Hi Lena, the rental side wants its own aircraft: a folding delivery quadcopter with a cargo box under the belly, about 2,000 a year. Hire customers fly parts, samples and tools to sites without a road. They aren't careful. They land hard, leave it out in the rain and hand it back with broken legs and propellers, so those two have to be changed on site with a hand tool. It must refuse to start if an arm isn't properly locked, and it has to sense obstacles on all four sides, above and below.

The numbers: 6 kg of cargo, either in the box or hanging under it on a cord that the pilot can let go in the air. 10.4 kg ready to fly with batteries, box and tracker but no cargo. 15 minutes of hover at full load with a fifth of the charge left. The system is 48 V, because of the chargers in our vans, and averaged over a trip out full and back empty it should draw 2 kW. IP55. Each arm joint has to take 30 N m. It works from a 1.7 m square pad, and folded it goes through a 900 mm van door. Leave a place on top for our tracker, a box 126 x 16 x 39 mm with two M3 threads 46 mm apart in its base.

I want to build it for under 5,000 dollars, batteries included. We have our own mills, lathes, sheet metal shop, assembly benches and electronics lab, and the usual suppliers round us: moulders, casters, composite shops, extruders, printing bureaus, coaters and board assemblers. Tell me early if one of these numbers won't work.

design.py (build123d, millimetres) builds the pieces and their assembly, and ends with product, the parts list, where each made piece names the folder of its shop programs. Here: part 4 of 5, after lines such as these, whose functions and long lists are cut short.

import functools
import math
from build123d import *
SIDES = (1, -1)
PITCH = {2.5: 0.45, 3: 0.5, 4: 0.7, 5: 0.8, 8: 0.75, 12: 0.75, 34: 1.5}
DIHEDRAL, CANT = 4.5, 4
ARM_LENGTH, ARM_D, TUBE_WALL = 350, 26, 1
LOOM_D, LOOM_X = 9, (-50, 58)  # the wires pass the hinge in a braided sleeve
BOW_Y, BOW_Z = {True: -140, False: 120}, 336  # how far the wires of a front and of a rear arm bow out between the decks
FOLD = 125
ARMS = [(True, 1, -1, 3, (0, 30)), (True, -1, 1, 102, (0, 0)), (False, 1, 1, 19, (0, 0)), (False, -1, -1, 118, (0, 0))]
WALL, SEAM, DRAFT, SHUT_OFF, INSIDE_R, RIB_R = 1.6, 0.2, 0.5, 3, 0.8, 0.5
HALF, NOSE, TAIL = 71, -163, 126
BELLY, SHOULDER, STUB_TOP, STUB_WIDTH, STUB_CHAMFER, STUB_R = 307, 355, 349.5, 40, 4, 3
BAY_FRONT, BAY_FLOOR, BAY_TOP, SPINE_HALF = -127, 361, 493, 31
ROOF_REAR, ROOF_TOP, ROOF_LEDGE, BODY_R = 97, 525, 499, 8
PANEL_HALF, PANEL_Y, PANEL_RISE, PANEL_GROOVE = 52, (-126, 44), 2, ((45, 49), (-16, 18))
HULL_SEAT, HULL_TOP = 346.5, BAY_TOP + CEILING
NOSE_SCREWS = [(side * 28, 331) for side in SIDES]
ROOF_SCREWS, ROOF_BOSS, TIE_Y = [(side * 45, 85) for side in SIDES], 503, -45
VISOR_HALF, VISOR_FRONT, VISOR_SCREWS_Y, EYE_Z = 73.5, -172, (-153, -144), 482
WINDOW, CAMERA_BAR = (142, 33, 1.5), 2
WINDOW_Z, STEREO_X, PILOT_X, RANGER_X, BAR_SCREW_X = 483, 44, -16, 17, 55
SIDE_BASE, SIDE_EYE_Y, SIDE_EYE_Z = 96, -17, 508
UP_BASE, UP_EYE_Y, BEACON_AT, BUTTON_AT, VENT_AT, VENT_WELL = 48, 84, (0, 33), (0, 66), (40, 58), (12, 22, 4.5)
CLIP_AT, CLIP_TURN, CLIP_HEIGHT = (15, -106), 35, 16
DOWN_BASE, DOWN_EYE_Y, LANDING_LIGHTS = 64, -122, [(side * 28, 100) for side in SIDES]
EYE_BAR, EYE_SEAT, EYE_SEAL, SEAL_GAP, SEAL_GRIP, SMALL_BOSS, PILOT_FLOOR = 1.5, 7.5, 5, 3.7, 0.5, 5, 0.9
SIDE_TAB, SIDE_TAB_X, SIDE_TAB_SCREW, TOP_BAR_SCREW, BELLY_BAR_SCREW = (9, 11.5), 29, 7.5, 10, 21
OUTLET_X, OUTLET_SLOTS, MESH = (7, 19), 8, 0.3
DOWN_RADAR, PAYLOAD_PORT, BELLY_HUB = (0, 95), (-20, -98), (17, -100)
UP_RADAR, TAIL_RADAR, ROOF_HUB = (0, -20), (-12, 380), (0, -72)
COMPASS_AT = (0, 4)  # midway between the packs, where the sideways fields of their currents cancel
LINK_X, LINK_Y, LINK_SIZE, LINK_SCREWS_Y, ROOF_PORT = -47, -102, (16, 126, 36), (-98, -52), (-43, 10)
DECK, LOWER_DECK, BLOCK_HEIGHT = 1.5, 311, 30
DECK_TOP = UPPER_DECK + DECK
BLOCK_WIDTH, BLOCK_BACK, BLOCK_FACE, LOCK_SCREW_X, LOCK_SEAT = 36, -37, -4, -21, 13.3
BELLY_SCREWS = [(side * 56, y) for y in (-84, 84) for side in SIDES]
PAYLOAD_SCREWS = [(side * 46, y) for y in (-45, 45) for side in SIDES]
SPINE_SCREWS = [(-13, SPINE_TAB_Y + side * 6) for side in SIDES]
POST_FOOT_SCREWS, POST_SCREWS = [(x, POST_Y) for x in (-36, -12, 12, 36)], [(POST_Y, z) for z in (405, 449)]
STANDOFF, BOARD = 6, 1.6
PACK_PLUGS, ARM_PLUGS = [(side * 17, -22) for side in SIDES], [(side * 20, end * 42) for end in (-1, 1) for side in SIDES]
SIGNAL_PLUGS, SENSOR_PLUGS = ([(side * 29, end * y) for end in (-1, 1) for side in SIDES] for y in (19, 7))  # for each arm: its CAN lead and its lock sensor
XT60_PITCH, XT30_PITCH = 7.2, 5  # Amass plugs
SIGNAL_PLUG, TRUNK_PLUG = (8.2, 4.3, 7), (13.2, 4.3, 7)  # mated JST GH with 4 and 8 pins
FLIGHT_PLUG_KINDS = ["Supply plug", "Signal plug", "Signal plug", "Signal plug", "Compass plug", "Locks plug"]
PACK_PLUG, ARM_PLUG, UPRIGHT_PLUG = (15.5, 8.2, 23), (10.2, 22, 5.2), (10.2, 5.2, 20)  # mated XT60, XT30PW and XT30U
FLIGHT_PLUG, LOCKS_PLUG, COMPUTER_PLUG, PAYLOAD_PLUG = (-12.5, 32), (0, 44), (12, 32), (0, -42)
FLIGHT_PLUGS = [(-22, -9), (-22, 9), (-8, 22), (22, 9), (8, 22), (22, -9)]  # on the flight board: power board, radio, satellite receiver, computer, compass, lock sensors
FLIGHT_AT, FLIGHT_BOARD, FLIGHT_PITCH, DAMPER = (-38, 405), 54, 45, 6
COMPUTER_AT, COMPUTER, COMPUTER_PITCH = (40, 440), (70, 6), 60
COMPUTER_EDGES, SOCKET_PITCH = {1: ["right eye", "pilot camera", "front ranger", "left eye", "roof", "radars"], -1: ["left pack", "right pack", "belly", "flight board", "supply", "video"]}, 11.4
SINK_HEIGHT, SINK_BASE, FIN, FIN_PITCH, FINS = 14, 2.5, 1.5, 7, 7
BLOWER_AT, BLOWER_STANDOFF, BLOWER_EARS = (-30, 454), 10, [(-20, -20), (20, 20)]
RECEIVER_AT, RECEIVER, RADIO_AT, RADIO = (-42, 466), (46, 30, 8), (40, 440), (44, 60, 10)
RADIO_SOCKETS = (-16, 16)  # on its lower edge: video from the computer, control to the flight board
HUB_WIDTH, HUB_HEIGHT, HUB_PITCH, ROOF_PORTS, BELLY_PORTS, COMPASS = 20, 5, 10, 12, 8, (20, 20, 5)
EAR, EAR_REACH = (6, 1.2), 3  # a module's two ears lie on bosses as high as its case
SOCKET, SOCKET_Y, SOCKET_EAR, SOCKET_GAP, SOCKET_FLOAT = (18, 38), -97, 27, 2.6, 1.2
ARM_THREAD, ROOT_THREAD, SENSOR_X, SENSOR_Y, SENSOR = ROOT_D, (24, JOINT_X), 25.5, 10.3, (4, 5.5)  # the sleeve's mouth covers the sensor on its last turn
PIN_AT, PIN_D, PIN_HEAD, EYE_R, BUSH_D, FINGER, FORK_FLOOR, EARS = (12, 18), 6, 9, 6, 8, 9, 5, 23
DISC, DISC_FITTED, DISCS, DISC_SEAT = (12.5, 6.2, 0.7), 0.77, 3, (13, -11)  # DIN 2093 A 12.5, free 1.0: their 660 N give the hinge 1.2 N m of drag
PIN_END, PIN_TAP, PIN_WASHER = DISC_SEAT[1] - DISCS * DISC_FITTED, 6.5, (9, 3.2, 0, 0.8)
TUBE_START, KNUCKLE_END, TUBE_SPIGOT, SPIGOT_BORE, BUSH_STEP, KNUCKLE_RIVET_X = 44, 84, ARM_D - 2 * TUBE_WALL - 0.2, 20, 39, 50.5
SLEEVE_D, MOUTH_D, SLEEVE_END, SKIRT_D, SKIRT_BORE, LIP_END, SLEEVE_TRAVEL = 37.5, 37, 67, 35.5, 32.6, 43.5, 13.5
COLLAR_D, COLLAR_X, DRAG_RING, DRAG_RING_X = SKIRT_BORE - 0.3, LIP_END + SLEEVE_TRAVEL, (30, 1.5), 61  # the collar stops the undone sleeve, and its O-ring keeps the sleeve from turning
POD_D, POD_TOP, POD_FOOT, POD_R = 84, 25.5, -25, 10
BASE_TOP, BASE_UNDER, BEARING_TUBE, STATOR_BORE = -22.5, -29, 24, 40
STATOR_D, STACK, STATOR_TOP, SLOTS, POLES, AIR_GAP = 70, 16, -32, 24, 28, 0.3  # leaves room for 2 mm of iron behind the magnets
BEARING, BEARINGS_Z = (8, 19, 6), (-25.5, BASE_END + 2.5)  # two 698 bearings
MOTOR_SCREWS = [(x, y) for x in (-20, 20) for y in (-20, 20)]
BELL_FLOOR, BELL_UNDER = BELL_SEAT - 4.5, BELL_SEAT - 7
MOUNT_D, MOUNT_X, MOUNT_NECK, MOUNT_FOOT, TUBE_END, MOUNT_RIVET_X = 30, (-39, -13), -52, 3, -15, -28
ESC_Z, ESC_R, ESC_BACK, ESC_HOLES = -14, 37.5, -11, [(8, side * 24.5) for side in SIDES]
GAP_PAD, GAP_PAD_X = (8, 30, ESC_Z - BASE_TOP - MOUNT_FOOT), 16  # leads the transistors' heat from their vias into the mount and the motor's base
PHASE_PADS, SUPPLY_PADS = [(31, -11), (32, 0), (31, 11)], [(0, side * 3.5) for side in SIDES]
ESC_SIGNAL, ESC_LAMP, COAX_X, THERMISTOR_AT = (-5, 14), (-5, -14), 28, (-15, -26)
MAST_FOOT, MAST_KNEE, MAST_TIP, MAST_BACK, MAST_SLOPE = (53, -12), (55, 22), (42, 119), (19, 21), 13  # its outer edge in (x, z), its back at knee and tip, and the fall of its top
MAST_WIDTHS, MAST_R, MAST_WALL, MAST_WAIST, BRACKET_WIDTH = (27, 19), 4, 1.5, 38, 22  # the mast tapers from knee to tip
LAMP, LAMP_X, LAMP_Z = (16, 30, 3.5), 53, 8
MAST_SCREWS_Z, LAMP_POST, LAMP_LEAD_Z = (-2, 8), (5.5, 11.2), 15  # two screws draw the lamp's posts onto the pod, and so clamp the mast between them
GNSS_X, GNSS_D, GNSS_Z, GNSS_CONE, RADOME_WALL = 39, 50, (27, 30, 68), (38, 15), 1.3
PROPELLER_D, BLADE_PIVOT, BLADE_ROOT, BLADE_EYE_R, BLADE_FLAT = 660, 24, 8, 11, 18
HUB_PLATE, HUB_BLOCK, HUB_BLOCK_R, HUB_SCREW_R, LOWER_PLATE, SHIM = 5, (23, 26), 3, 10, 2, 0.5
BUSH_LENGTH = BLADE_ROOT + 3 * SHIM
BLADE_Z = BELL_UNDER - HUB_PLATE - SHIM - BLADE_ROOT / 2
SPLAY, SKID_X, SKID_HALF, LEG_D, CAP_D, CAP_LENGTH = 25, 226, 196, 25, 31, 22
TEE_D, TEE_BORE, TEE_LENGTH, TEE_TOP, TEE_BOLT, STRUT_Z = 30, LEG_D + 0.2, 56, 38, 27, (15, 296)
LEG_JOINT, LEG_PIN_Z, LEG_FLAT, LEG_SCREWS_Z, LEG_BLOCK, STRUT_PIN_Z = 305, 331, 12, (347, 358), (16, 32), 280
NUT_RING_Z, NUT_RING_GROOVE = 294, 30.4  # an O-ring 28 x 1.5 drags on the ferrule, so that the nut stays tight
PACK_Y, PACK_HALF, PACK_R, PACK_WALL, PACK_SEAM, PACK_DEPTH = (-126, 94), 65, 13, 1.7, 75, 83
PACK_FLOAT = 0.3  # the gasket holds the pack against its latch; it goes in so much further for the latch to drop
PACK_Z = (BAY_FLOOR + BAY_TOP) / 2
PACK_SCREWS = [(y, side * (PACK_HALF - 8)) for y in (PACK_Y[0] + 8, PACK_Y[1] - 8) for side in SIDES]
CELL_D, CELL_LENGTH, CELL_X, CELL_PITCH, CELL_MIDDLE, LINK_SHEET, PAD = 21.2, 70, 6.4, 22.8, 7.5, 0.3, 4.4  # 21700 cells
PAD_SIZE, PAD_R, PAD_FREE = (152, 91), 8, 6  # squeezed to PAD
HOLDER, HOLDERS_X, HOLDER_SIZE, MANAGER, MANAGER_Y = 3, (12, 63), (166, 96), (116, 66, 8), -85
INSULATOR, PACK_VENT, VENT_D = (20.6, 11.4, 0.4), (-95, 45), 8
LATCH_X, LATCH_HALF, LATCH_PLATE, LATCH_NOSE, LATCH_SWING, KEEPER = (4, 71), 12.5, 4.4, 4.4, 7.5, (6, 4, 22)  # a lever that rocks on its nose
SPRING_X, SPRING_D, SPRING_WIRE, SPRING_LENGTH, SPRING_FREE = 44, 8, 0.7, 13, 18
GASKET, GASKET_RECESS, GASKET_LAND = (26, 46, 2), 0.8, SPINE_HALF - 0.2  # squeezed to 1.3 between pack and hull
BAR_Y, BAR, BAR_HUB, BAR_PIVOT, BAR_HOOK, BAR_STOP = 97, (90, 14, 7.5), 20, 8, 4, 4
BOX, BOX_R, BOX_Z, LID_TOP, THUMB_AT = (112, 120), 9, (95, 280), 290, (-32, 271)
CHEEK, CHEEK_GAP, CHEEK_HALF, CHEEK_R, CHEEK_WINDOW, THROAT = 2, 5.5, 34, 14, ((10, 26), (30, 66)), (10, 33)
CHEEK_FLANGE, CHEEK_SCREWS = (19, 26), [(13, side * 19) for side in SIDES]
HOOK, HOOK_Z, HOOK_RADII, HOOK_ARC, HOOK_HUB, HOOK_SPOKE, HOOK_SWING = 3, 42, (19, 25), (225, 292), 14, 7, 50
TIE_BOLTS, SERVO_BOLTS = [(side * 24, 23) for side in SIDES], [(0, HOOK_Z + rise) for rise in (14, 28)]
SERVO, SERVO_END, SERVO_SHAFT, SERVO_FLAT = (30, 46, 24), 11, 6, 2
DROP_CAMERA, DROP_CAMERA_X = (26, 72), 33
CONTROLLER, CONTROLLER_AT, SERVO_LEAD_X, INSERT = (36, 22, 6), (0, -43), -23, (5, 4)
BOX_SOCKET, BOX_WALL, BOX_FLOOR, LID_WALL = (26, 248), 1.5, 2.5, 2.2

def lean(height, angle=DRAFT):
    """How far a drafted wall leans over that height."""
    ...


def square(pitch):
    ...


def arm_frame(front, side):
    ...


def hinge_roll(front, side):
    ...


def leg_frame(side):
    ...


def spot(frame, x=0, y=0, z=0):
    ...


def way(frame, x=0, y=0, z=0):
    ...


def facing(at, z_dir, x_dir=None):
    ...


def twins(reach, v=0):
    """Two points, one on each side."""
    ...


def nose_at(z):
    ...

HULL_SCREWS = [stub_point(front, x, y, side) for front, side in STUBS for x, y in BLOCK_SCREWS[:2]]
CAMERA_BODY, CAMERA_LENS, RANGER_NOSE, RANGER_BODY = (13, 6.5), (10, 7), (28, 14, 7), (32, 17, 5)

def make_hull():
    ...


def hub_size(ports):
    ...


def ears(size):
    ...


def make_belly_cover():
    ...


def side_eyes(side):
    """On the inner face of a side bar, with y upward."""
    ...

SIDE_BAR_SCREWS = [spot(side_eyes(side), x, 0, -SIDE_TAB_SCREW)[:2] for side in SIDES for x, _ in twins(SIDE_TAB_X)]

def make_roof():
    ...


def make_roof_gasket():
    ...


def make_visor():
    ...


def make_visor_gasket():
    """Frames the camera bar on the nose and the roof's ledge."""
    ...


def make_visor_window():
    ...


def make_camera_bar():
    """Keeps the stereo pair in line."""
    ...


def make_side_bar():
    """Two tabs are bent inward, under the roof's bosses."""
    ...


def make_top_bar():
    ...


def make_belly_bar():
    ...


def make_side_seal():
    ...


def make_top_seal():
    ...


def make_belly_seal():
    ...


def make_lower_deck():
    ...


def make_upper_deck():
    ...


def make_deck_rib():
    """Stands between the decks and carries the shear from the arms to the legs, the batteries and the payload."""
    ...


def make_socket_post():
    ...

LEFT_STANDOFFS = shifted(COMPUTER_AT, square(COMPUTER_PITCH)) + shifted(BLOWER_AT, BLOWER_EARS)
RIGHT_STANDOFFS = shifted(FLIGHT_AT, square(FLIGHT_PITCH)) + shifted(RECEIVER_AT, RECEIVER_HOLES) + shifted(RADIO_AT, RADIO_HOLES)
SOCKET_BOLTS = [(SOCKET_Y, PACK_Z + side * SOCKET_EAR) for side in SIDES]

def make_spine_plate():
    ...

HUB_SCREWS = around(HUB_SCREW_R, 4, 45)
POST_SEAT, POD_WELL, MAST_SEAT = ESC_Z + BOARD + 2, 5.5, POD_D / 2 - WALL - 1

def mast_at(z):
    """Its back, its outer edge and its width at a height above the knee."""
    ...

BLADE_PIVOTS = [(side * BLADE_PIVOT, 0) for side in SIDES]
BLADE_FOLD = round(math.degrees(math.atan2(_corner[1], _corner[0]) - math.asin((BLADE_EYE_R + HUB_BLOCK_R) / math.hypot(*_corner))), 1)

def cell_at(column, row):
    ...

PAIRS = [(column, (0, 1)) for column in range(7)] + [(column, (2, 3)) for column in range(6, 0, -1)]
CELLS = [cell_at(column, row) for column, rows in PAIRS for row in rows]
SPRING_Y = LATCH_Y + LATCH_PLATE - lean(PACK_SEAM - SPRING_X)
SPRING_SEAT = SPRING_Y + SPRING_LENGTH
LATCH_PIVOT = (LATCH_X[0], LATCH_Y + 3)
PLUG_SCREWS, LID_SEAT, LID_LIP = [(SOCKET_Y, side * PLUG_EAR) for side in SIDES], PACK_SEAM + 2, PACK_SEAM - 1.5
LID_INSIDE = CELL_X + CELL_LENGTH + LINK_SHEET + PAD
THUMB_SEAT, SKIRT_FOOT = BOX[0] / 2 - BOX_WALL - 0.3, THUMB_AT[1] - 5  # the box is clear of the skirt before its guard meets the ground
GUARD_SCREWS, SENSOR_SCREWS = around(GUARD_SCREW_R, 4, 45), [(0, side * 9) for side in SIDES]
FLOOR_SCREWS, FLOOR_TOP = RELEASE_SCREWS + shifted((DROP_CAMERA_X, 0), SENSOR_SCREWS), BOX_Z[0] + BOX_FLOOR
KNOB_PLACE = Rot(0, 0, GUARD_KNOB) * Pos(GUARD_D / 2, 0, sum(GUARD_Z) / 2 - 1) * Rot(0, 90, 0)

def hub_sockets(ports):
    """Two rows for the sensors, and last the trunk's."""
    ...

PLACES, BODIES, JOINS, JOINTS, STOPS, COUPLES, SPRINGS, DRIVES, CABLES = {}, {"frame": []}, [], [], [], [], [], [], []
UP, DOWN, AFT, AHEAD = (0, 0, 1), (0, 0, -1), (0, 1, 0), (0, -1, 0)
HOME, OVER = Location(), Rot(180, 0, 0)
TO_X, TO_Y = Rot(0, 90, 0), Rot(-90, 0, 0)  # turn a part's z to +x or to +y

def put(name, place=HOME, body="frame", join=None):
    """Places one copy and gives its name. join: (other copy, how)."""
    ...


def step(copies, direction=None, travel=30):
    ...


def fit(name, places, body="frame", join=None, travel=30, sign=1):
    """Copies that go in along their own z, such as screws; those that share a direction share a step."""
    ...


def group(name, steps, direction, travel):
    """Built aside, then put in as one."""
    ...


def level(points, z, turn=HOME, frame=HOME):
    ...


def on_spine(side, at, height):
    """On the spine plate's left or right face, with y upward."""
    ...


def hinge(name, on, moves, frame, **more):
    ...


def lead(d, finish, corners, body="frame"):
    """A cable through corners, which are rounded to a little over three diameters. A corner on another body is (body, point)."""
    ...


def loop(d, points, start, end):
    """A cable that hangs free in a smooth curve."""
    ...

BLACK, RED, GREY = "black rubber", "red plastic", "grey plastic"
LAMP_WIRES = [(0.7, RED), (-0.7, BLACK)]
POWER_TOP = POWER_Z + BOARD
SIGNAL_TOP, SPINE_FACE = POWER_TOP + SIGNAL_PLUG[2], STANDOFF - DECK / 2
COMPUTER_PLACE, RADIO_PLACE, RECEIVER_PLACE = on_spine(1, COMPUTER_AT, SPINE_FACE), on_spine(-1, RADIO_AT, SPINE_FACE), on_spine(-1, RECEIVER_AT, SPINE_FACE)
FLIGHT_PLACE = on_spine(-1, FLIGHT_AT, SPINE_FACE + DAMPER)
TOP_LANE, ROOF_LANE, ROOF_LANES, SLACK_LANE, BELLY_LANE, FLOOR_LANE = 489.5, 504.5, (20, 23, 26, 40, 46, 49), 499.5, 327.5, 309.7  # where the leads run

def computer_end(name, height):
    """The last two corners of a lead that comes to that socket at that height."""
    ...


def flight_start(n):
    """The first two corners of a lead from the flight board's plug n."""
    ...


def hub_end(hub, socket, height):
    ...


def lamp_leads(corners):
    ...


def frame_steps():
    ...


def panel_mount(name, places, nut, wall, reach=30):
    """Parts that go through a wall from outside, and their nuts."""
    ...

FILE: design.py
def spine_steps():
    plate = put("Spine plate")
    inner = [step(plate)]
    for name, side, points in (("Standoff", 1, LEFT_STANDOFFS[:4]), ("Blower standoff", 1, LEFT_STANDOFFS[4:]), ("Standoff", -1, RIGHT_STANDOFFS)):
        inner += fit(name, [on_spine(side, at, -DECK / 2) for at in points], join=(plate, "press"), sign=-1)
    steps = group("spine", inner, UP, 120) + fit("Board screw", level(SPINE_SCREWS, DECK_TOP + DECK)) + fit("Deck screw", [on_spine(-1, at, DECK / 2) for at in POST_SCREWS])
    steps += fit("Battery socket", [on_spine(side, (SOCKET_Y, PACK_Z), DECK / 2) for side in SIDES])
    steps += fit("Socket bolt", [on_spine(1, at, DECK / 2 + 3) for at in SOCKET_BOLTS], travel=40)
    steps += fit("Lock nut", [on_spine(-1, at, DECK / 2 + 3) for at in SOCKET_BOLTS], travel=40)
    steps += fit("Computer", [COMPUTER_PLACE]) + fit("Heat sink", [COMPUTER_PLACE * Pos(0, 0, COMPUTER[1])])
    steps += fit("Long module screw", [on_spine(1, at, SPINE_FACE + COMPUTER[1] + SINK_BASE) for at in LEFT_STANDOFFS[:4]])
    blower = BLOWER_STANDOFF - DECK / 2  # its outlet faces the heat sink's fins
    steps += fit("Blower", [on_spine(1, BLOWER_AT, blower)]) + fit("Deck screw", [on_spine(1, at, blower + 3) for at in LEFT_STANDOFFS[4:]])
    steps += fit("Damper", [on_spine(-1, at, SPINE_FACE) for at in RIGHT_STANDOFFS[:4]])
    board = put("Flight board", FLIGHT_PLACE)
    plugs = [put(name, FLIGHT_PLACE * Pos(x, y, BOARD) * Rot(0, 0, 90 * (abs(x) > abs(y))), join=(board, "solder")) for name, (x, y) in zip(FLIGHT_PLUG_KINDS, FLIGHT_PLUGS)]
    steps += group("flight board", [step(board), step(plugs, (-1, 0, 0))], (-1, 0, 0), 30)
    steps += fit("Damper screw", level(square(FLIGHT_PITCH), BOARD, frame=FLIGHT_PLACE))
    steps += fit("Satellite receiver", [RECEIVER_PLACE]) + fit("Radio", [RADIO_PLACE])
    steps += fit("Long module screw", [on_spine(-1, at, SPINE_FACE + high) for at, high in zip(RIGHT_STANDOFFS[4:], (RECEIVER[2], RECEIVER[2], RADIO[2], RADIO[2]))])

    # These leads are plugged in before the hull goes on. Those of the left socket pass through the post's window.
    under, middle = PACK_Z - SOCKET[1] / 2, SPINE_HALF / 2
    for side, (x, y) in zip(SIDES, PACK_PLUGS):
        for pole, finish in ((XT60_PITCH / 2, RED), (-XT60_PITCH / 2, BLACK)):
            lead(4.5, finish, [(side * middle + pole, SOCKET_Y, under), (side * middle + pole, SOCKET_Y, 366), (x + pole, y, 366), (x + pole, y, POWER_TOP + PACK_PLUG[2])])
    lead(2, GREY, [(middle, SOCKET_Y - 6, under), (middle, SOCKET_Y - 6, 386), (middle, -70, 386)] + computer_end("left pack", 386))
    lead(2, GREY, [(-middle, SOCKET_Y - 6, under), (-middle, SOCKET_Y - 6, 373), (-middle, 8, 373)] + computer_end("right pack", 373))
    video, control = (spot(RADIO_PLACE, along, -RADIO[1] / 2 - SIGNAL_PLUG[2], RADIO[2] / 2) for along in RADIO_SOCKETS)
    receiver, x = spot(RECEIVER_PLACE, FLIGHT_PLUGS[2][0], -RECEIVER[1] / 2 - SIGNAL_PLUG[2], RECEIVER[2] / 2), flight_start(0)[1][0]
    lead(2, GREY, flight_start(0) + [(x, 10, 396), (*FLIGHT_PLUG, 362), (*FLIGHT_PLUG, SIGNAL_TOP)])
    lead(2, GREY, flight_start(1) + [(x, 0, 414), (control[0], 11, 394), (*control[:2], 394), control])
    lead(2, GREY, flight_start(2) + [(x, -14, 436), (receiver[0], -14, 436), (*receiver[:2], 436), receiver])
    lead(2, GREY, flight_start(3) + [(x, -46, 405), (x, 20, 405), (-22, 46, 386)] + computer_end("flight board", 386))
    lead(2, GREY, flight_start(5) + [(x, -46, 384), (x, 10, 376), (-20, LOCKS_PLUG[1], 352), (*LOCKS_PLUG, 345), (*LOCKS_PLUG, SIGNAL_TOP)])
    lead(2, GREY, [video, (*video[:2], 388)] + computer_end("video", 388))
    lead(3, GREY, [(*COMPUTER_PLUG, POWER_TOP + UPRIGHT_PLUG[2]), (*COMPUTER_PLUG, 352)] + computer_end("supply", 371))
    x, y, z = spot(COMPUTER_PLACE, COMPUTER[0] / 2 + SIGNAL_PLUG[2], 0, COMPUTER[1] / 2)
    lead(1.6, GREY, [(blower + 7, BLOWER_AT[0], BLOWER_AT[1] - 24), (blower + 7, BLOWER_AT[0], 400), (blower + 7, y + 7, 400), (x, y + 7, z), (x, y, z)])
    return steps


ARM_TUBES = ["Arm tube", "Front right arm tube", "Rear left arm tube", "Rear right arm tube"]
BLADE_ANTENNA, ANTENNA_Z, MAST_TAPER = (10, 70, 0.8), 75, (MAST_WIDTHS[0] - MAST_WIDTHS[1]) / 2 / (MAST_TIP[1] - MAST_KNEE[1])
ANTENNA_PLACE = facing((31, mast_at(ANTENNA_Z)[2] / 2 - MAST_WALL, ANTENNA_Z), (0, -1, -MAST_TAPER), (1, 0, 0))  # on the inside of the mast's flank


def corner_name(k):
    front, side, *_ = ARMS[k]
    return ("front " if front else "rear ") + ("left" if side > 0 else "right")


def arm_steps(k):
    front, side, sense, angle, blade_angles = ARMS[k]
    corner = corner_name(k)
    arm_body, sleeve_body, rotor_body = corner + " arm", corner + " sleeve", corner + " propeller"
    arm = arm_frame(front, side)
    joint = arm * Rot(hinge_roll(front, side), 0, 0)
    pod = arm * Pos(ARM_LENGTH, 0, 0) * Rot(sense * CANT, 0, 0)
    rotor = pod * Rot(0, 0, angle)
    out, up, down = way(arm, x=1), way(pod, z=1), way(pod, z=-1)

    def on_pod(name, join=None, place=HOME):
        return put(name, pod * place, arm_body, join)

    # the motor
    base = on_pod("Motor base")
    core = on_pod("Stator core", (base, "glue"))
    motor = [step(base), step([core, on_pod("Stator winding")], down)]
    inner_rings = []
    for z in BEARINGS_Z:
        inner_rings.append(put("Bearing inner ring", pod * Pos(0, 0, z), rotor_body))
        motor.append(step([on_pod("Bearing outer ring", None, Pos(0, 0, z)), inner_rings[-1]], down, 35))  # a push fit between lip and circlip
        if z == BEARINGS_Z[0]:
            between = Pos(0, 0, BEARINGS_Z[1] + BEARING[2])
            motor.append(step([on_pod("Bearing spacer", None, between), put("Shaft spacer", pod * between, rotor_body)], down))
    motor.append(step(on_pod("Bearing circlip", (base, "snap"), Pos(0, 0, BEARINGS_Z[1] - 1)), down, 10))
    bell = put("Bell", rotor, rotor_body)
    shaft, ring = put("Motor shaft", rotor, rotor_body, (bell, "press")), put("Rotor ring", rotor, rotor_body, (bell, "glue"))
    under = fit("Shaft circlip", [rotor * Pos(0, 0, BELL_UNDER) * OVER], rotor_body, (shaft, "snap"), 10)
    motor += group(corner + " bell", [step(bell), step(shaft, up, 40), *under, step(ring, up)], down, 40)
    JOINS.append([inner_rings[1], shaft, "press"])
    top = BEARINGS_Z[0] + BEARING[2]
    motor += fit("Preload washer", [rotor * Pos(0, 0, top)], rotor_body, travel=10) + fit("Shaft circlip", [rotor * Pos(0, 0, top + 0.5)], rotor_body, (shaft, "snap"), 10)
    mount = on_pod("Motor mount")
    motor += [step(mount, up)] + fit("Motor screw", level(MOTOR_SCREWS, BASE_TOP + MOUNT_FOOT, frame=pod), arm_body, travel=50) + [step(on_pod("Pod boot", (mount, "glue")), way(arm, x=-1))]
    motor.append(step(on_pod("Gap pad", (mount, "glue"), Pos(GAP_PAD_X, 0, BASE_TOP + MOUNT_FOOT)), up))
    board = on_pod("Motor board", None, Pos(0, 0, ESC_Z))
    plugs = [on_pod(name, (board, "solder"), Pos(*at, ESC_Z + BOARD) * Rot(0, 0, 90)) for name, at in (("Signal plug", ESC_SIGNAL), ("Lamp plug", ESC_LAMP))]
    motor += group(corner + " motor board", [step(board), step(plugs, up)], up, 40)

    # the pod's cover with its antenna
    cover, mast = on_pod("Pod cover"), on_pod("Antenna mast" if front else "Antenna bracket")
    if front:
        antenna = [step(mast), step(on_pod("Blade antenna", (mast, "glue"), ANTENNA_PLACE), down, 125)]
    else:
        antenna = [step(mast), step(on_pod("Helix antenna", (mast, "glue"), Pos(GNSS_X, 0, POD_TOP + MAST_WALL)), up), step(on_pod("Radome", (mast, "glue"), Pos(GNSS_X, 0, GNSS_Z[1])), up, 40)]
    covering = [step(cover)] + group(corner + " antenna", antenna, up, 50) + fit("Navigation lamp", [pod * facing((LAMP_X, 0, LAMP_Z), (1, 0, 0), AFT)], arm_body)
    covering += fit("Mast screw", [pod * Pos(MAST_SEAT - lean(z - 1), 0, z) * Rot(0, -90, 0) for z in MAST_SCREWS_Z], arm_body, travel=12)

    # the propeller
    hub = put("Hub", rotor * Pos(0, 0, BELL_UNDER), rotor_body)
    propeller, floor = [step(hub)], BELL_UNDER - HUB_PLATE - BUSH_LENGTH
    for n, blade_angle in enumerate(blade_angles):
        pivot, name = rotor * Rot(0, 0, 180 * n) * Pos(BLADE_PIVOT, 0, 0), f"{corner} blade {n + 1}"
        propeller += fit("Blade bush", [pivot * Pos(0, 0, floor)], rotor_body, (hub, "press")) + fit("Blade washer", [pivot * Pos(0, 0, BLADE_Z + BLADE_ROOT / 2)], rotor_body, sign=-1)
        blade = put("Anticlockwise blade" if sense > 0 else "Clockwise blade", pivot * Pos(0, 0, BLADE_Z) * Rot(0, 0, blade_angle), name)
        washer = put("Blade washer", pivot * Pos(0, 0, floor + SHIM), rotor_body)
        propeller += [step(blade, down), step(washer, down)] + fit("Blade wave washer", [pivot * Pos(0, 0, floor)], rotor_body, sign=-1)
        ends = [round(end * BLADE_FOLD - blade_angle, 1) for end in (-1, 1)]
        hinge(name + " fold", rotor_body, name, pivot * Pos(0, 0, BLADE_Z), range=ends, holds_by=[washer, blade])
        STOPS.extend({"joint": name + " fold", "at": end, "between": [blade, hub]} for end in ends)
    propeller += fit("Hub plate", [rotor * Pos(0, 0, floor - LOWER_PLATE)], rotor_body, sign=-1)
    propeller += fit("Blade screw", level(BLADE_PIVOTS, floor - LOWER_PLATE, OVER, rotor), rotor_body)

    # the arm: both ends of the tube are bonded and riveted
    knuckle, pin = put("Hinge knuckle", joint, arm_body), joint * Pos(*PIN_AT, 0)
    limb = [step(knuckle)] + fit("Hinge bush", [pin * turn * Pos(0, 0, FINGER / 2) for turn in (HOME, OVER)], arm_body, (knuckle, "press"), 10)
    tube, sleeve = on_pod(ARM_TUBES[k], (knuckle, "glue")), put("Lock sleeve", joint, sleeve_body)
    JOINS.append([tube, mount, "glue"])
    limb += [step(put("Cable bush", joint, arm_body, (knuckle, "glue")), out, 55), step(tube, out, 45)]
    limb += fit("Blind rivet", [joint * turn * Pos(KNUCKLE_RIVET_X, 0, ARM_D / 2) for turn in (HOME, OVER)], arm_body, (knuckle, "stake"), 12) + [step(sleeve, out, ARM_LENGTH - 30)]
    collar = put("Stop collar", joint, arm_body, (tube, "glue"))
    limb += group(corner + " collar", [step(collar), step(put("Drag ring", joint * Pos(DRAG_RING_X, 0, 0) * TO_X, arm_body), out, 10)], out, ARM_LENGTH - 60)
    limb += group(corner + " motor", motor, out, 50)
    limb += fit("Blind rivet", [pod * Rot(turn, 0, 0) * Pos(MOUNT_RIVET_X, 0, MOUNT_D / 2) for turn in (90, -90)], arm_body, (tube, "stake"), 12)
    limb += group(corner + " pod cover", covering, up, 55) + fit("Pod screw", level(ESC_HOLES, POST_SEAT, frame=pod), arm_body, travel=50)
    limb += group(corner + " propeller", propeller, down, 20) + fit("Hub screw", level(HUB_SCREWS, floor - LOWER_PLATE, OVER, rotor), rotor_body)

    # the hinge
    root = put("Hinge root" if front else "Rear hinge root", joint, join=(f"Arm block-{k + 1}", "glue"))
    sensor = joint * Pos(SENSOR_X, -SENSOR_Y, 0) * Rot(90, 0, 0)
    steps = group(corner + " root", [step(root), step(put("Root liner", joint, join=(root, "glue")), out, 80)] + fit("Lock sensor", [sensor], join=(root, "glue"), travel=10), out, 45)
    steps += fit("Root screw", [arm * Pos(LOCK_SCREW_X, 0, LOCK_SEAT)]) + group(arm_body, limb, out, 45) + fit("Hinge pin", [pin], travel=35)
    for n in range(DISCS):  # in series
        steps += fit("Disc spring", [pin * Pos(0, 0, DISC_SEAT[1] - (n + n % 2) * DISC_FITTED) * (HOME if n % 2 else OVER)], travel=10, sign=-1 if n % 2 else 1)
    steps += fit("Pin washer", [pin * Pos(0, 0, PIN_END) * OVER], travel=10) + fit("Pin screw", [pin * Pos(0, 0, PIN_END - PIN_WASHER[3]) * OVER], travel=10)

    # The sleeve is off the root's thread after seven turns; from there it slides over its drag ring to the collar
    JOINTS.append({"name": corner + " lock", "type": "turn-slide", "on": arm_body, "moves": sleeve_body, "at": spot(arm), "axis": out, "range": {"slide": [0, SLEEVE_TRAVEL], "turn": [0, UNLOCKED]}})
    COUPLES.append({"follows": corner + " lock.slide", "drive": corner + " lock.turn", "ratio": PITCH[ARM_THREAD] / 360, "between": [sleeve, root]})
    STOPS.extend({"joint": corner + " lock.slide", "at": end, "between": [sleeve, other]} for end, other in ((0, knuckle), (SLEEVE_TRAVEL, collar)))
    hinge(corner + " fold", "frame", arm_body, pin, range=[0, FOLD], holds_by=[sleeve, root], after=stowed(k) | ({} if not front else stowed(k + 2) | {corner_name(k + 2) + " fold": FOLD}))
    STOPS.extend({"joint": corner + " fold", "at": end, "between": [knuckle, root]} for end in (0, FOLD))
    hinge(corner + " rotor", arm_body, rotor_body, pod * Pos(0, 0, BEARINGS_Z[0]))
    # With 6 kg aboard a rotor hovers on 1.6 N m; the motor's peak gives 1.75 times that thrust
    DRIVES.append({"joint": corner + " rotor", "by": [core, ring], "rated": 1.7, "peak": 2.8, "speed": 4300 * 6, "brake": False})

    # its wires; the bow between the decks pays out the 35 mm that the folded arm takes, and draws them back
    end, esc_top = -1 if front else 1, ESC_Z + BOARD

    def bow(lane):
        return [(side * lane, end * 88, BOW_Z), (side * lane, BOW_Y[front] - end * (lane - 12) / 2, BOW_Z)]

    def along(y, z):
        return [spot(arm, -64, y, z), spot(arm, 0, y, z), (arm_body, spot(arm, TUBE_START, y, z)), (arm_body, spot(pod, -45, y, z))]

    def in_pod(*points):
        return [(arm_body, spot(pod, *p)) for p in points]

    x, y = ARM_PLUGS[k]
    for (pad_x, pad_y), finish in zip(SUPPLY_PADS, (RED, BLACK)):
        across, z = x - end * math.copysign(XT30_PITCH / 2, pad_y), POWER_TOP + ARM_PLUG[2] / 2
        lead(3.2, finish, [(across, y + end * 20, z), (across, y + end * 27, z)] + bow(abs(across)) + along(math.copysign(1.65, pad_y), -1.2) + in_pod((pad_x, pad_y, -1.2), (pad_x, pad_y, esc_top)))
    lead(2.4, GREY, [(*SIGNAL_PLUGS[k], SIGNAL_TOP), (*SIGNAL_PLUGS[k], BOW_Z)] + bow(27) + along(1.4, 2.2) + in_pod((-12, 1.4, 2.2), (*ESC_SIGNAL, 4), (*ESC_SIGNAL, esc_top + SIGNAL_PLUG[2])))
    lead(1.2, GREY, [(*SENSOR_PLUGS[k], SIGNAL_TOP), (*SENSOR_PLUGS[k], BOW_Z + 3), (side * 33, end * 20, BOW_Z + 3)] + bow(31) + [spot(joint, x, -5.6, 0) for x in (-60, SENSOR_X)] + [spot(sensor)])
    if front:
        y = RADIO_AT[0] - 2 - 2 * side
        start = [(-7, y, RADIO_AT[1] - RADIO[1] / 2), (-7, y, 356 + 2 * side), (2 * side - 2, 14, 344), (2 * side - 2, -10, BOW_Z), (4 * side, -40, BOW_Z)]
    else:
        z = RECEIVER_AT[1] + 8 * side
        start = [(-9, RECEIVER_AT[0] + RECEIVER[0] / 2, z), (-9, 2 * side - 2, z), (-9, 2 * side - 2, BOW_Z - 2), (5 * side - 1, 22, BOW_Z - 2), (5 * side - 1, 55, BOW_Z)]
    feed = [(COAX_X, 0, POD_TOP + 6), spot(ANTENNA_PLACE, 0, 5 - BLADE_ANTENNA[1] / 2, BLADE_ANTENNA[2])] if front else [(COAX_X, 0, POD_TOP + MAST_WALL)]
    lead(1.8, BLACK, start + bow(12) + along(-1.4, 2.2) + in_pod((COAX_X, 0, 2.2), *feed))
    lead(LOOM_D, BLACK, [spot(arm, LOOM_X[0]), spot(arm), (arm_body, spot(arm, TUBE_START)), (arm_body, spot(arm, LOOM_X[1]))])  # the braided sleeve round these four
    x, y, z = *ESC_LAMP, esc_top + SIGNAL_PLUG[2]
    for shift, finish in LAMP_WIRES:
        lead(1.2, finish, in_pod((x, y + 1.9 + shift, z), (x, y + 1.9 + shift, LAMP_LEAD_Z), (32, shift, LAMP_LEAD_Z), (LAMP_X, shift, LAMP_LEAD_Z)))
    lead(1.2, GREY, in_pod((x, y - 1.3, z), (x, y - 1.3, 0), (*THERMISTOR_AT, 0), (*THERMISTOR_AT, STATOR_TOP + 2.2)))  # the winding's thermistor
    for pad in PHASE_PADS:
        lead(4.2, BLACK, in_pod((*pad, ESC_Z), (*pad, STATOR_TOP + 2.2)))
    return steps


UNLOCKED = SLEEVE_TRAVEL / PITCH[ARM_THREAD] * 360


def stowed(k):
    """Before an arm folds, its propeller is turned across it, the blades are swung outward and the sleeve is run back."""
    corner, (*_, angle, blade_angles) = corner_name(k), ARMS[k]
    return {corner + " rotor": 90 - angle, corner + " blade 1 fold": -78 - blade_angles[0], corner + " blade 2 fold": 78 - blade_angles[1], corner + " lock.turn": UNLOCKED}


RADAR, RADAR_Z = (24, 18, 5), 395


def hull_steps():
    hull, inner, tilt = put("Hull"), HALF - WALL + lean(BAY_TOP - RADAR_Z), -lean(1)

    def on_tail(x, z):
        return facing((x, ROOF_REAR - 2 - WALL + lean(BAY_TOP - z), z), (0, -1, tilt), (1, 0, 0))

    left, right = (facing((side * inner, -146, RADAR_Z), (-side, 0, tilt), AFT) * Rot(0, 0, 90) for side in SIDES)
    nose, tail = facing((0, nose_at(RADAR_Z) + WALL, RADAR_Z), (0, 1, tilt), (1, 0, 0)), on_tail(*TAIL_RADAR) * Rot(0, 0, 90)
    steps = [step(hull), step([put("Radar", place, join=(hull, "glue")) for place in (nose, tail, left, right)], DOWN, 140)]
    steps += fit("Outlet mesh", [on_tail(sum(OUTLET_X) / 2, COMPUTER_AT[1])], join=(hull, "glue")) + fit("Limiter", level(HULL_SCREWS, DECK_TOP), join=(hull, "press"), travel=10)

    # The hull's radars are chained on one bus; its lead is plugged in from above
    for side, place in zip(SIDES, (left, right)):
        lead(2, GREY, [spot(place, z=RADAR[2]), (side * 6, -146, RADAR_Z), spot(nose, side * 6, 0, RADAR[2])])
    (x, y, z), (tail_x, tail_y, tail_z) = spot(right, z=RADAR[2] / 2), spot(tail, z=RADAR[2] / 2)
    edge = RADAR[0] / 2
    lead(2, GREY, [(x, y, z + edge), (x + 2, y, 430), (-24, -133, 430), (-24, -133, TOP_LANE), (-24, tail_y - 1, TOP_LANE), (tail_x - 5, tail_y, 440), (tail_x - 5, tail_y, tail_z + edge)])
    lead(2, GREY, [(tail_x + 5, tail_y, tail_z + edge), (tail_x + 5, tail_y - 1, SLACK_LANE)] + computer_end("radars", SLACK_LANE))
    return group("hull", steps, UP, 200) + fit("Hull screw", level(HULL_SCREWS, HULL_SEAT), travel=12)


def visor_steps():
    visor = put("Visor")
    eyes = Pos(0, NOSE + CAMERA_BAR, EYE_Z) * Rot(90, 0, 0)
    bar = put("Camera bar", eyes)
    pilot = put("Pilot camera", eyes * Pos(PILOT_X, 0, 0), join=(bar, "glue"))
    sight = [step(bar)] + fit("Camera", [eyes * Pos(side * STEREO_X, 0, 0) for side in SIDES], join=(bar, "glue"), sign=-1) + fit("Ranger", [eyes * Pos(RANGER_X, 0, 0)], join=(bar, "glue"), sign=-1)
    sight += [step(pilot, AFT), step(put("Pilot lens", eyes * Pos(PILOT_X, 0, 0)), AHEAD)]
    head = [step(visor)] + group("camera bar", sight, AFT, 30) + fit("Small screw", [eyes * Pos(side * BAR_SCREW_X, 0, 0) * OVER for side in SIDES], travel=40)
    head += fit("Visor window", [Pos(0, VISOR_FRONT + WINDOW[2], WINDOW_Z) * Rot(90, 0, 0)], join=(visor, "glue"))

    # Each lead hangs in a loop in the nose, so that it is plugged in with the visor held forward
    for n, (x, depth) in enumerate(((-STEREO_X, CAMERA_BODY[1]), (PILOT_X, 12), (RANGER_X, RANGER_BODY[2]), (STEREO_X, CAMERA_BODY[1]))):
        end, lane, low = computer_end(COMPUTER_EDGES[1][n], TOP_LANE), 8.25 + 3.25 * n, 436 + 4 * n
        lead(2, GREY, [spot(eyes, x, 0, -depth), (x, -141, EYE_Z), (x, -141, low), (lane, -126, low), (lane, -126, TOP_LANE), (lane, end[0][1] - 12, TOP_LANE)] + end)
    gasket = fit("Visor gasket", [Pos(0, NOSE, EYE_Z) * Rot(90, 0, 0)], join=("Hull-1", "glue"))
    return gasket + group("visor", head, AHEAD, 45) + fit("Shell screw", [facing((side * (VISOR_HALF - 0.9), y, EYE_Z), (side, 0, 0)) for side in SIDES for y in VISOR_SCREWS_Y])


def eye_steps(name, kind, eyes, base, ranger, screws):
    """A stereo pair on its bar, over its seal; eyes lies on the bar's inner face. Gives the steps, and the backs of the cameras and the ranger."""
    bar, cameras = put(kind + " bar", eyes), level(twins(base / 2), 0, frame=eyes)
    sight = [step(bar)] + fit("Camera", cameras, join=(bar, "glue"), sign=-1) + fit("Ranger", [eyes] * ranger, join=(bar, "glue"), sign=-1)
    sight += fit(kind + " seal", [eyes * Pos(0, 0, EYE_BAR)], join=(bar, "glue"))
    steps = group(name, sight, way(eyes, z=-1), 12) + fit("Small screw", screws)
    return steps, [spot(camera, z=-CAMERA_BODY[1]) for camera in cameras] + [spot(eyes, z=-RANGER_BODY[2])]


def eared_steps(name, place, size, travel=30):
    return fit(name, [place], travel=travel) + fit("Small screw", level(ears(size), size[2] + EAR[1], frame=place), travel=travel)


def roof_steps():
    roof, panel = put("Roof"), ROOF_TOP + PANEL_RISE
    glued = (roof, "glue")
    radar, hub, compass = level([UP_RADAR, ROOF_HUB, COMPASS_AT], panel - WALL, OVER)
    hub *= Rot(0, 0, 90)
    steps, backs, clip = [step(roof)], {}, Pos(*CLIP_AT, panel) * Rot(0, 0, CLIP_TURN)
    for side in SIDES:
        screws = level([at for at in SIDE_BAR_SCREWS if at[0] * side > 0], ROOF_TOP - EYE_SEAT, OVER)
        more, backs[side] = eye_steps(f"side eyes {side}", "Side", side_eyes(side), SIDE_BASE, True, screws)
        steps += more
    eyes = Pos(0, UP_EYE_Y, ROOF_TOP - EYE_SEAT)
    more, upward = eye_steps("top eyes", "Top", eyes, UP_BASE, False, level(twins(TOP_BAR_SCREW), 0, OVER, eyes))
    steps += more + fit("Cable clip", [clip]) + fit("Deck screw", [clip * Pos(0, 0, -WALL) * OVER], travel=40) + fit("Radar", [radar], join=glued)
    steps += eared_steps("Roof hub", hub, hub_size(ROOF_PORTS)) + eared_steps("Compass", compass, COMPASS) + fit("Inlet mesh", level(twins(*VENT_AT), ROOF_TOP - VENT_WELL[2]), join=glued)
    steps += panel_mount("Beacon", level([BEACON_AT], panel), "Panel nut M12", WALL) + panel_mount("Power button", level([BUTTON_AT], ROOF_TOP), "Panel nut M12", WALL)
    steps += panel_mount("Port adapter", level([ROOF_PORT], panel), "Panel nut M8", WALL)
    link = put("Data link", Pos(LINK_X, LINK_Y, panel))
    linking = [step(link)] + fit("Round plug", [Pos(LINK_X, LINK_Y + 38, panel + LINK_SIZE[2])])
    linking.append(step(put("USB plug", Pos(LINK_X + 4, LINK_Y + LINK_SIZE[1] / 2, panel + 4), join=(link, "press")), AFT, 10))  # plugged in
    steps += group("data link", linking, UP, 20) + fit("Deck screw", level([(LINK_X, y) for y in LINK_SCREWS_Y], panel - WALL, OVER), travel=40)

    # All that the roof carries is plugged into its hub on the bench. Trunk and compass lead lie in loops, and reach with the roof lifted 100.
    beacon, (left_rear, left_front, left), (right_front, right_rear, right) = (*BEACON_AT, panel - 11), backs[1], backs[-1]
    starts = [beacon, spot(radar, z=RADAR[2]), upward[1], (*BUTTON_AT, ROOF_TOP - 11), right_rear, upward[0], (*ROOF_PORT, panel - 9), left_rear, right, left, right_front, left_front]
    *sockets, trunk = hub_sockets(ROOF_PORTS)
    for n, ((x, y, z), socket) in enumerate(zip(starts, sockets)):
        end = hub_end(hub, socket, ROOF_LANE)
        lane = math.copysign(ROOF_LANES[n // 2], end[0][0])
        turns = [(lane, y, z)] if z == SIDE_EYE_Z else [(x, y, ROOF_LANE), (lane, y - 15 * (abs(lane - x) < 15), ROOF_LANE)]
        corners = [(x, y, z), *turns, (lane, end[0][1], ROOF_LANE), *end]
        lamp_leads(corners) if n == 0 else lead(2, GREY, corners)
    start, end = hub_end(hub, trunk, SLACK_LANE)[::-1], computer_end("roof", SLACK_LANE)
    lead(3.5, GREY, start + [(-45, start[1][1], SLACK_LANE), (-45, end[0][1], SLACK_LANE)] + end)
    start, (x, y, z) = flight_start(4), spot(compass, z=COMPASS[2] + SIGNAL_PLUG[2])
    lead(2, GREY, start + [(*start[1][:2], 445), (-20, -25, 470), (-20, -25, SLACK_LANE), (-20, 40, SLACK_LANE), (x, 40, SLACK_LANE), (x, y, SLACK_LANE), (x, y, z)])
    loop(3, [(LINK_X, LINK_Y + 38, panel + LINK_SIZE[2] + 24), (-46, -70, 603), (-39, -84, 595), (-26, -99, 573), (-9, -111, 552), *(spot(clip, x, 0, CLIP_HEIGHT) for x in (-11, -6, 6, 11)),
             (28, -82, 538), (19, -54, 536), (9, -28, 546), (-6, -11, 560), (-22, -5, 569), (-38, -1, 560), (-43, 0, panel + 13)], UP, DOWN)
    lead(3, "white plastic", [(ROOF_PORT[0], LINK_Y + LINK_SIZE[1] / 2 + 24, panel + 4), (ROOF_PORT[0], ROOF_PORT[1] - 19, panel + 4)])
    gasket = fit("Roof gasket", [Pos(0, 0, HULL_TOP)], join=("Hull-1", "glue"))
    return gasket + group("roof", steps, UP, 40) + fit("Shell screw", level(ROOF_SCREWS, ROOF_BOSS + WALL), travel=35)

def belly_steps():
    belly = put("Belly cover")
    eyes = Pos(0, DOWN_EYE_Y, BELLY + EYE_SEAT) * OVER
    sight, (left, right, ranger) = eye_steps("belly eyes", "Belly", eyes, DOWN_BASE, True, level(twins(BELLY_BAR_SCREW), 0, OVER, eyes))
    radar, hub = level([DOWN_RADAR, BELLY_HUB], BELLY + DECK)
    steps = [step(belly)] + sight + fit("Radar", [radar], join=(belly, "glue")) + eared_steps("Belly hub", hub, hub_size(BELLY_PORTS))
    steps += panel_mount("Landing light", level(LANDING_LIGHTS, BELLY, OVER), "Panel nut M12", DECK) + panel_mount("Round plug", level([PAYLOAD_PORT], BELLY, OVER), "Panel nut M8", DECK)

    # All that the cover carries is plugged into its hub on the bench. Trunk and payload lead lie in loops, and reach with the cover lowered 80.
    *sockets, trunk = hub_sockets(BELLY_PORTS)
    port = (PAYLOAD_PORT[0] + 2, PAYLOAD_PORT[1] + 2, BELLY + 8)
    for start, n in ((port, 0), (right, 1), (ranger, 3), (left, 5)):
        lead(2, GREY, [start, (*start[:2], BELLY_LANE)] + hub_end(hub, sockets[n], BELLY_LANE))
    for (x, y), lane, n in zip(LANDING_LIGHTS, (27, 7), (6, 2)):
        beside = math.copysign(16, x)
        lamp_leads([(x, y, BELLY + 11), (x, y, 324), (beside, y - 4, 324), (beside, y - 4, FLOOR_LANE), (lane, -81, FLOOR_LANE), (lane, -81, BELLY_LANE)] + hub_end(hub, sockets[n], BELLY_LANE))
    lead(1.8, GREY, [(DOWN_RADAR[0], DOWN_RADAR[1] - RADAR[1] / 2, FLOOR_LANE), (13, -81, FLOOR_LANE), (13, -81, BELLY_LANE)] + hub_end(hub, sockets[4], BELLY_LANE))
    lead(3.5, GREY, hub_end(hub, trunk, 351)[::-1] + [(32, -150, 351), (7, -150, 378), (7, -76, 378), (17, 12, 378)] + computer_end("belly", 378))
    z, (x, y) = POWER_TOP + ARM_PLUG[2] / 2, (PAYLOAD_PORT[0] - 1, PAYLOAD_PORT[1] - 1)
    lead(3, BLACK, [(PAYLOAD_PLUG[0], PAYLOAD_PLUG[1] - 20, z), (PAYLOAD_PLUG[0], -86, z), (-46, -84, z), (-46, -112, 326), (x, y, 326), (x, y, BELLY + 8)])
    return group("belly cover", steps, DOWN, 50) + fit("Deck screw", level(BELLY_SCREWS, BELLY, OVER)) + fit("Shell screw", [facing((x, nose_at(z - 2), z), AHEAD) for x, z in NOSE_SCREWS])


def leg_steps(side):
    leg = leg_frame(side)
    ferrule, tee, down = put("Leg ferrule", leg), put("Skid tee", leg), way(leg, z=-1)
    strut, skid = put("Strut", leg, join=(ferrule, "glue")), put("Skid", leg, join=(tee, "glue"))
    JOINS.append([strut, tee, "glue"])
    foot = [step(tee), step(skid, AFT, 230)] + fit("Skid cap", [leg * Pos(0, end * (SKID_HALF - CAP_LENGTH), 0) * Rot(-90 * end, 0, 0) for end in SIDES], join=(skid, "press"))
    nut = [step(put("Leg nut", leg)), step(put("Nut ring", leg * Pos(0, 0, NUT_RING_Z)), down, 10)]
    steps = [step(ferrule), *group(f"leg nut {side}", nut, down, 120), step(strut, down, 100)]
    steps += fit("Strut pin", [leg * Pos(-14, 0, STRUT_PIN_Z) * TO_X], join=(ferrule, "press"), travel=35) + group(f"skid {side}", foot, down, 30)
    steps += fit("Cross bolt", [leg * Pos(TEE_D / 2 - 0.5, 0, TEE_BOLT) * TO_X], travel=40) + fit("Lock nut", [leg * Pos(0.5 - TEE_D / 2, 0, TEE_BOLT) * Rot(0, -90, 0)], travel=10)
    return group(f"leg {side}", steps, down, 35)


def release_steps():
    """Stacked on the servo: a cheek, the hook, the spacers and the other cheek."""
    face, out = CHEEK_GAP / 2 + CHEEK, (1, 0, 0)

    def across(x, y=0, z=HOOK_Z):
        return facing((x, y, z), out, AFT)

    def cheek_steps(side):
        turn = Rot(0, 0, 90 - 90 * side)
        cheek = put("Release cheek", turn)
        steps = [step(cheek)] + fit("Clinch nut M3", level(CHEEK_SCREWS, BOX_Z[0] - CHEEK, OVER, turn), join=(cheek, "press"), travel=10)
        steps += fit("Hinge bush", [turn * across(CHEEK_GAP / 2) * OVER], join=(cheek, "press"), travel=10)
        return group(f"cheek {side}", steps, out, 20)

    case, output, hook = put("Servo case", across(-face)), put("Servo output", across(-face), "hook"), put("Release hook", across(-HOOK / 2), "hook")
    steps = [step([case, output])] + cheek_steps(-1) + [step(hook, out, 20)] + fit("Cheek spacer", [across(-CHEEK_GAP / 2, *at) for at in TIE_BOLTS + SERVO_BOLTS]) + cheek_steps(1)
    steps += fit("Tie bolt", [across(face, *at) for at in TIE_BOLTS + SERVO_BOLTS]) + fit("Lock nut", [across(-face, *at) * OVER for at in TIE_BOLTS])
    hinge("release", "frame", "hook", across(0) * OVER, range=[0, HOOK_SWING])
    DRIVES.append({"joint": "release", "by": [case, output], "rated": 0.5, "peak": 1.5, "speed": 300, "brake": False})
    return group("release", steps, DOWN, 30)


def payload_steps():
    lid = put("Payload lid")
    sides = [facing((side * THUMB_SEAT, side * THUMB_AT[0], THUMB_AT[1]), (side, 0, 0)) for side in SIDES]
    # The inserts of lid and guard are heat-set
    steps = group("payload lid", [step(lid)] + fit("Insert", sides, join=(lid, "press")), DOWN, 10) + fit("Payload screw", level(PAYLOAD_SCREWS, BELLY - 4, OVER), travel=50)
    box, guard, controller = put("Payload box"), put("Guard"), Pos(*CONTROLLER_AT, FLOOR_TOP)
    inner = [step(box)] + release_steps() + [step(put("Drop camera", Pos(DROP_CAMERA_X, 0, BOX_Z[0])), DOWN, 10)] + fit("Deck screw", level(FLOOR_SCREWS, FLOOR_TOP), travel=200)
    inner += group("guard", [step(guard)] + fit("Insert", [KNOB_PLACE], join=(guard, "press")) + fit("Guard knob", [KNOB_PLACE]), DOWN, 90)
    inner += fit("Shell screw", level(GUARD_SCREWS, FLOOR_TOP), travel=200) + eared_steps("Payload controller", controller, CONTROLLER, 200)
    inner += panel_mount("Round plug", [facing((BOX_SOCKET[0], lean(BOX_Z[1] - BOX_SOCKET[1]) - BOX[1] / 2, BOX_SOCKET[1]), (0, -1, -lean(1)))], "Panel nut M8", BOX_WALL)
    steps += group("payload box", inner, DOWN, 25) + fit("Thumb screw", [place * Pos(0, 0, BOX_WALL + 0.3 - lean(BOX_Z[1] - THUMB_AT[1] - 6)) for place in sides], travel=10)
    x, z = BOX_SOCKET
    loop(3, [(*PAYLOAD_PORT, BELLY - 24), (-19, -98, 262), (-12, -100, 243), (2, -104, 234), (17, -106, 238), (24, -98, 246), (x, -BOX[1] / 2 - 24, z)], DOWN, AFT)
    feed, camera, servo = (spot(controller, along, 0, CONTROLLER[2]) for along in (0, 10, -10))
    lane = FLOOR_TOP + 20
    lead(3, BLACK, [(x, 8 - BOX[1] / 2, z), (x, -41, z), (x, -41, z - 20), (*feed[:2], lane + 20), feed])
    lead(2.4, BLACK, [camera, (*camera[:2], lane), (DROP_CAMERA_X, 0, lane), (DROP_CAMERA_X, 0, BOX_Z[0])])
    lead(2.4, BLACK, [servo, (*servo[:2], lane), (SERVO_LEAD_X, 0, lane), (SERVO_LEAD_X, 0, HOOK_Z + SERVO[1] - SERVO_END)])
    return steps


def battery_steps(side):
    name = "left battery" if side > 0 else "right battery"
    pack, out = Pos(side * (SPINE_HALF + PACK_FLOAT), 0, PACK_Z) * Rot(0, 90 - 90 * side, 0), (side, 0, 0)

    def across(x, y=0, z=0):
        """Flat on the plane x, with the part's x running aft."""
        return pack * facing((x, y, z), (1, 0, 0), AFT)

    holders = [put("Cell holder", across(x), name) for x in HOLDERS_X]
    cells = [put("Cell", across(CELL_X, *at) * (Pos(0, 0, CELL_LENGTH) * OVER if n // 2 % 2 else HOME), name, (holders[0], "glue")) for n, at in enumerate(CELLS)]
    JOINS.extend([cell, holders[1], "glue"] for cell in cells)
    strips = {True: [], False: []}
    for first, last, kind in [(0, 2, "Minus tab")] + [(2 * n, 2 * n + 4, "Cell bridge" if n == 6 else "Cell link") for n in range(12)] + [(24, 26, "Plus tab")]:
        outer = first // 2 % 2 == 0 and last > 2
        middle = [sum(v) / (last - first) for v in zip(*CELLS[first:last])]
        strips[outer].append(put(kind, across(CELL_X + CELL_LENGTH if outer else CELL_X - LINK_SHEET, *middle), name))
        JOINS.extend([strips[outer][-1], cell, "weld"] for cell in cells[first:last])
    insulators = {True: [], False: []}
    for n in range(len(PAIRS)):  # on the positive ends
        outer, middle = n % 2 == 0, [sum(v) / 2 for v in zip(*CELLS[2 * n:2 * n + 2])]
        insulators[outer].append(put("Cell insulator", across(CELL_X + (CELL_LENGTH - 0.5 if outer else 0.5 - INSULATOR[2]), *middle), name, (cells[2 * n], "glue")))
    manager = put("Management board", pack * facing((CELL_X + CELL_LENGTH / 2, MANAGER_Y, 0), AFT, UP), name, (holders[0], "glue"))
    JOINS.extend([[manager, holders[1], "glue"], [strips[False][0], manager, "solder"], [strips[True][-1], manager, "solder"]])  # soldered on the bench, from the open side
    inward = (-side, 0, 0)
    block = [step(holders[0]), step(cells, out, 65), step(holders[1], out, 20), step(insulators[True], out, 10), step(insulators[False], inward, 10), step(manager, AHEAD, 10)]
    block += [step(strips[True], out, 20), step(strips[False], inward, 20)]

    case = put("Battery case", pack, name)
    latch, spring = put("Battery latch", pack, name + " latch"), put("Latch spring", pack * Pos(SPRING_X, SPRING_Y, 0) * TO_Y, name)
    steps = [step(case), step(put("Battery plug", pack, name), out, 90)] + fit("Small screw", [across(10, *at) for at in PLUG_SCREWS], name, travel=80)
    steps += [{"put": [latch], "path": [[0, 7, 0], [side * 80, 0, 0]]}, {"put": [put("Latch keeper", pack, name, (case, "glue"))], "path": [[side * 25, 0, 0], [0, 3, 0], [side * 55, 0, 0]]}, step(spring, out, 40)]
    steps.append(step(put("Plug gasket", across(GASKET_RECESS - GASKET[2], SOCKET_Y), name, (case, "glue")), inward, 15))
    steps.append(step([put("Vent membrane", across(PACK_WALL, *PACK_VENT), name, (case, "glue")), put("Cell pad", across(PACK_WALL), name, (case, "glue"))], out, 80))
    steps += group(name + " cells", block, out, 80)
    lid = put("Battery lid", pack, name, (case, "glue"))
    JOINS.extend([[holders[0], case, "glue"], [holders[1], lid, "glue"]])
    steps += group(name + " lid", [step(lid), step(put("Cell pad", across(LID_INSIDE - PAD_FREE), name, (lid, "glue")), inward, 35)], out, 35)
    steps += fit("Lid screw", [across(LID_SEAT, *at) for at in PACK_SCREWS], name)

    hinge(name + " latch", name, name + " latch", pack * Pos(*LATCH_PIVOT, 0), range=[0, LATCH_SWING])
    STOPS.extend({"joint": name + " latch", "at": end, "between": [latch, case]} for end in (0, LATCH_SWING))
    SPRINGS.append({"copy": spring, "from": [name + " latch", spot(pack, SPRING_X, SPRING_Y, 0)], "to": [name, spot(pack, SPRING_X, SPRING_SEAT, 0)]})
    JOINTS.append({"name": name, "type": "slide", "on": "frame", "moves": name, "at": spot(pack), "axis": out, "range": [-PACK_FLOAT, 45], "comes_out": True, "after": {name + " latch": LATCH_SWING, "turn bar": 90}, "holds_by": [latch, "Hull-1"]})
    STOPS.append({"joint": name, "at": -PACK_FLOAT, "between": [case, "Hull-1"]})

    def inside(d, finish, *points):
        lead(d, finish, [spot(pack, *p) for p in points], name)

    y, z = cell_at(1, 3)
    inside(3, GREY, (28, y - CELL_D / 2, z), (28, MANAGER_Y + MANAGER[2], z))  # thermistor leads
    for n in range(len(PAIRS) - 1):  # a sense wire from each link
        (y, z), upper = [sum(v) / 4 for v in zip(*CELLS[2 * n:2 * n + 4])], 1 if n < 7 else -1
        y, z = (y, 2 * CELL_PITCH - 3.5) if n == 6 else (y - 12, z + upper * (CELL_PITCH - 3.5))
        x, lane = (CELL_X - 0.7, 24 + min(n, 12 - n)) if n % 2 else (CELL_X + CELL_LENGTH + 0.7, 58 - min(n, 12 - n))
        inside(1.2, GREY, (x, y, z), (x, y, upper * 52), (lane, y, upper * 52), (lane, MANAGER_Y + MANAGER[2], upper * 52))
    for z, finish in ((8, RED), (-8, BLACK)):
        inside(4.5, finish, (28, MANAGER_Y, z), (28, SOCKET_Y - 3, z), (10, SOCKET_Y - 3, z))
    inside(2, GREY, (22, MANAGER_Y, 0), (22, SOCKET_Y, 0), (10, SOCKET_Y, 0))  # data and wake line
    return group(name, steps, out, 50)


def bar_steps():
    place = Pos(0, BAR_Y, PACK_Z) * TO_Y
    bar, spring = put("Turn bar", place, "turn bar"), put("Bar wave washer", place * Pos(0, 0, BAR_HOOK))
    hinge("turn bar", "frame", "turn bar", place, range=[0, 90], holds_by=[spring, bar])
    STOPS.extend({"joint": "turn bar", "at": end, "between": [bar, "Hull-1"]} for end in (0, 90))
    return [step(bar, AFT, 15), step(spring, AFT, 15)] + fit("Bar washer", [place * Pos(0, 0, BAR_HOOK + SHIM)]) + fit("Bar screw", [place * Pos(0, 0, BAR_HOOK + SHIM + 1)])


def copies(name, part):
    return [place * part for place in PLACES[name]]


def made(folder, material, finish, **more):
    return {"folder": folder, "material": material, "finish": finish, **more}


def bought(name, material, finish, grams, **more):
    return {"bought": name, "material": material, "finish": finish, "grams": grams, **more}


def thread(male, d, start, end):
    return {"male": male, "d": d, "pitch": PITCH[d], "from": start, "to": end}


def bushing(d, length):
    return [thread(True, d, (0, 0, 0), (0, 0, -length))]


ALUMINIUM, NYLON, MOULDED, HARDENED = "aluminium 6061-T6", "PA6-GF30", "PC-ABS V0", "stainless steel 420"
SHELL, FITTING, POD_BLACK, GREY_ANODISED, BLACK_ANODISED = "#80838f paint", "#666a75 paint", "#232326 plastic", "#62656e anodised aluminium", "#1c1c1e anodised aluminium"
MOTOR = "frameless brushless outrunner motor 70 x 16, 24 slots, 28 poles N42SH, 110 KV, 48 V 1500 W, with thermistor"
RELEASE_SERVO = "sealed servo actuator 12 V 15 W, 30 x 46 x 24, stall 1.5 N m, steel gears, 6 mm shaft with a flat"
# Every machine screw that goes into metal carries a locking patch
SCREWS = {"Deck screw": ("ISO7380", 3, 8), "Hull screw": ("ISO7380", 3, 10), "Board screw": ("ISO7380", 3, 6), "Damper screw": ("ISO7380", 3, 5), "Leg block screw": ("ISO7380", 4, 8), "Socket screw": ("ISO4762", 5, 20),
          "Socket bolt": ("ISO4762", 3, 12), "Long module screw": ("ISO4762", 3, 14), "Root screw": ("ISO4762", 4, 6), "Motor screw": ("ISO7380", 4, 8), "Cross bolt": ("ISO7380", 3, 35), "Pod screw": ("ISO4762", 2.5, 10),
          "Blade screw": ("ISO7380", 4, 6), "Hub screw": ("ISO4762", 3, 22), "Payload screw": ("ISO4762", 4, 12), "Shell screw": ("TAPPING", 2.9, 9.5), "Mast screw": ("ISO7380", 3, 8), "Small screw": ("TAPPING", 2.2, 6.5),
          "Lid screw": ("TAPPING", 2.2, 9.5), "Pin screw": ("ISO7380", 3, 6), "Bar screw": ("TAPPING", 2.9, 6.5)}

if __name__ == "__main__":
    order = frame_steps() + spine_steps() + [s for k in range(4) for s in arm_steps(k)] + hull_steps() + roof_steps() + visor_steps() + belly_steps()
    order += leg_steps(1) + leg_steps(-1) + payload_steps() + battery_steps(1) + battery_steps(-1) + bar_steps()
    assembly = Compound(children=[
        *copies("Hull", make_hull()),  # Hull
        *copies("Roof", make_roof()),  # Roof
        *copies("Belly cover", make_belly_cover()),  # Belly cover
        *copies("Visor", make_visor()),  # Visor
        *copies("Visor window", make_visor_window()),  # Visor window
        *copies("Camera bar", make_camera_bar()),  # Camera bar
        *copies("Side bar", make_side_bar()),  # Side bar
        *copies("Top bar", make_top_bar()),  # Top bar
        *copies("Belly bar", make_belly_bar()),  # Belly bar
        *copies("Side seal", make_side_seal()),  # Side seal
        *copies("Top seal", make_top_seal()),  # Top seal
        *copies("Belly seal", make_belly_seal()),  # Belly seal
        *copies("Roof gasket", make_roof_gasket()),  # Roof gasket
        *copies("Visor gasket", make_visor_gasket()),  # Visor gasket
        *copies("Lower deck", make_lower_deck()),  # Lower deck
        *copies("Upper deck", make_upper_deck()),  # Upper deck
        *copies("Spine plate", make_spine_plate()),  # Spine plate
        *copies("Deck rib", make_deck_rib()),  # Deck rib
        *copies("Socket post", make_socket_post()),  # Socket post
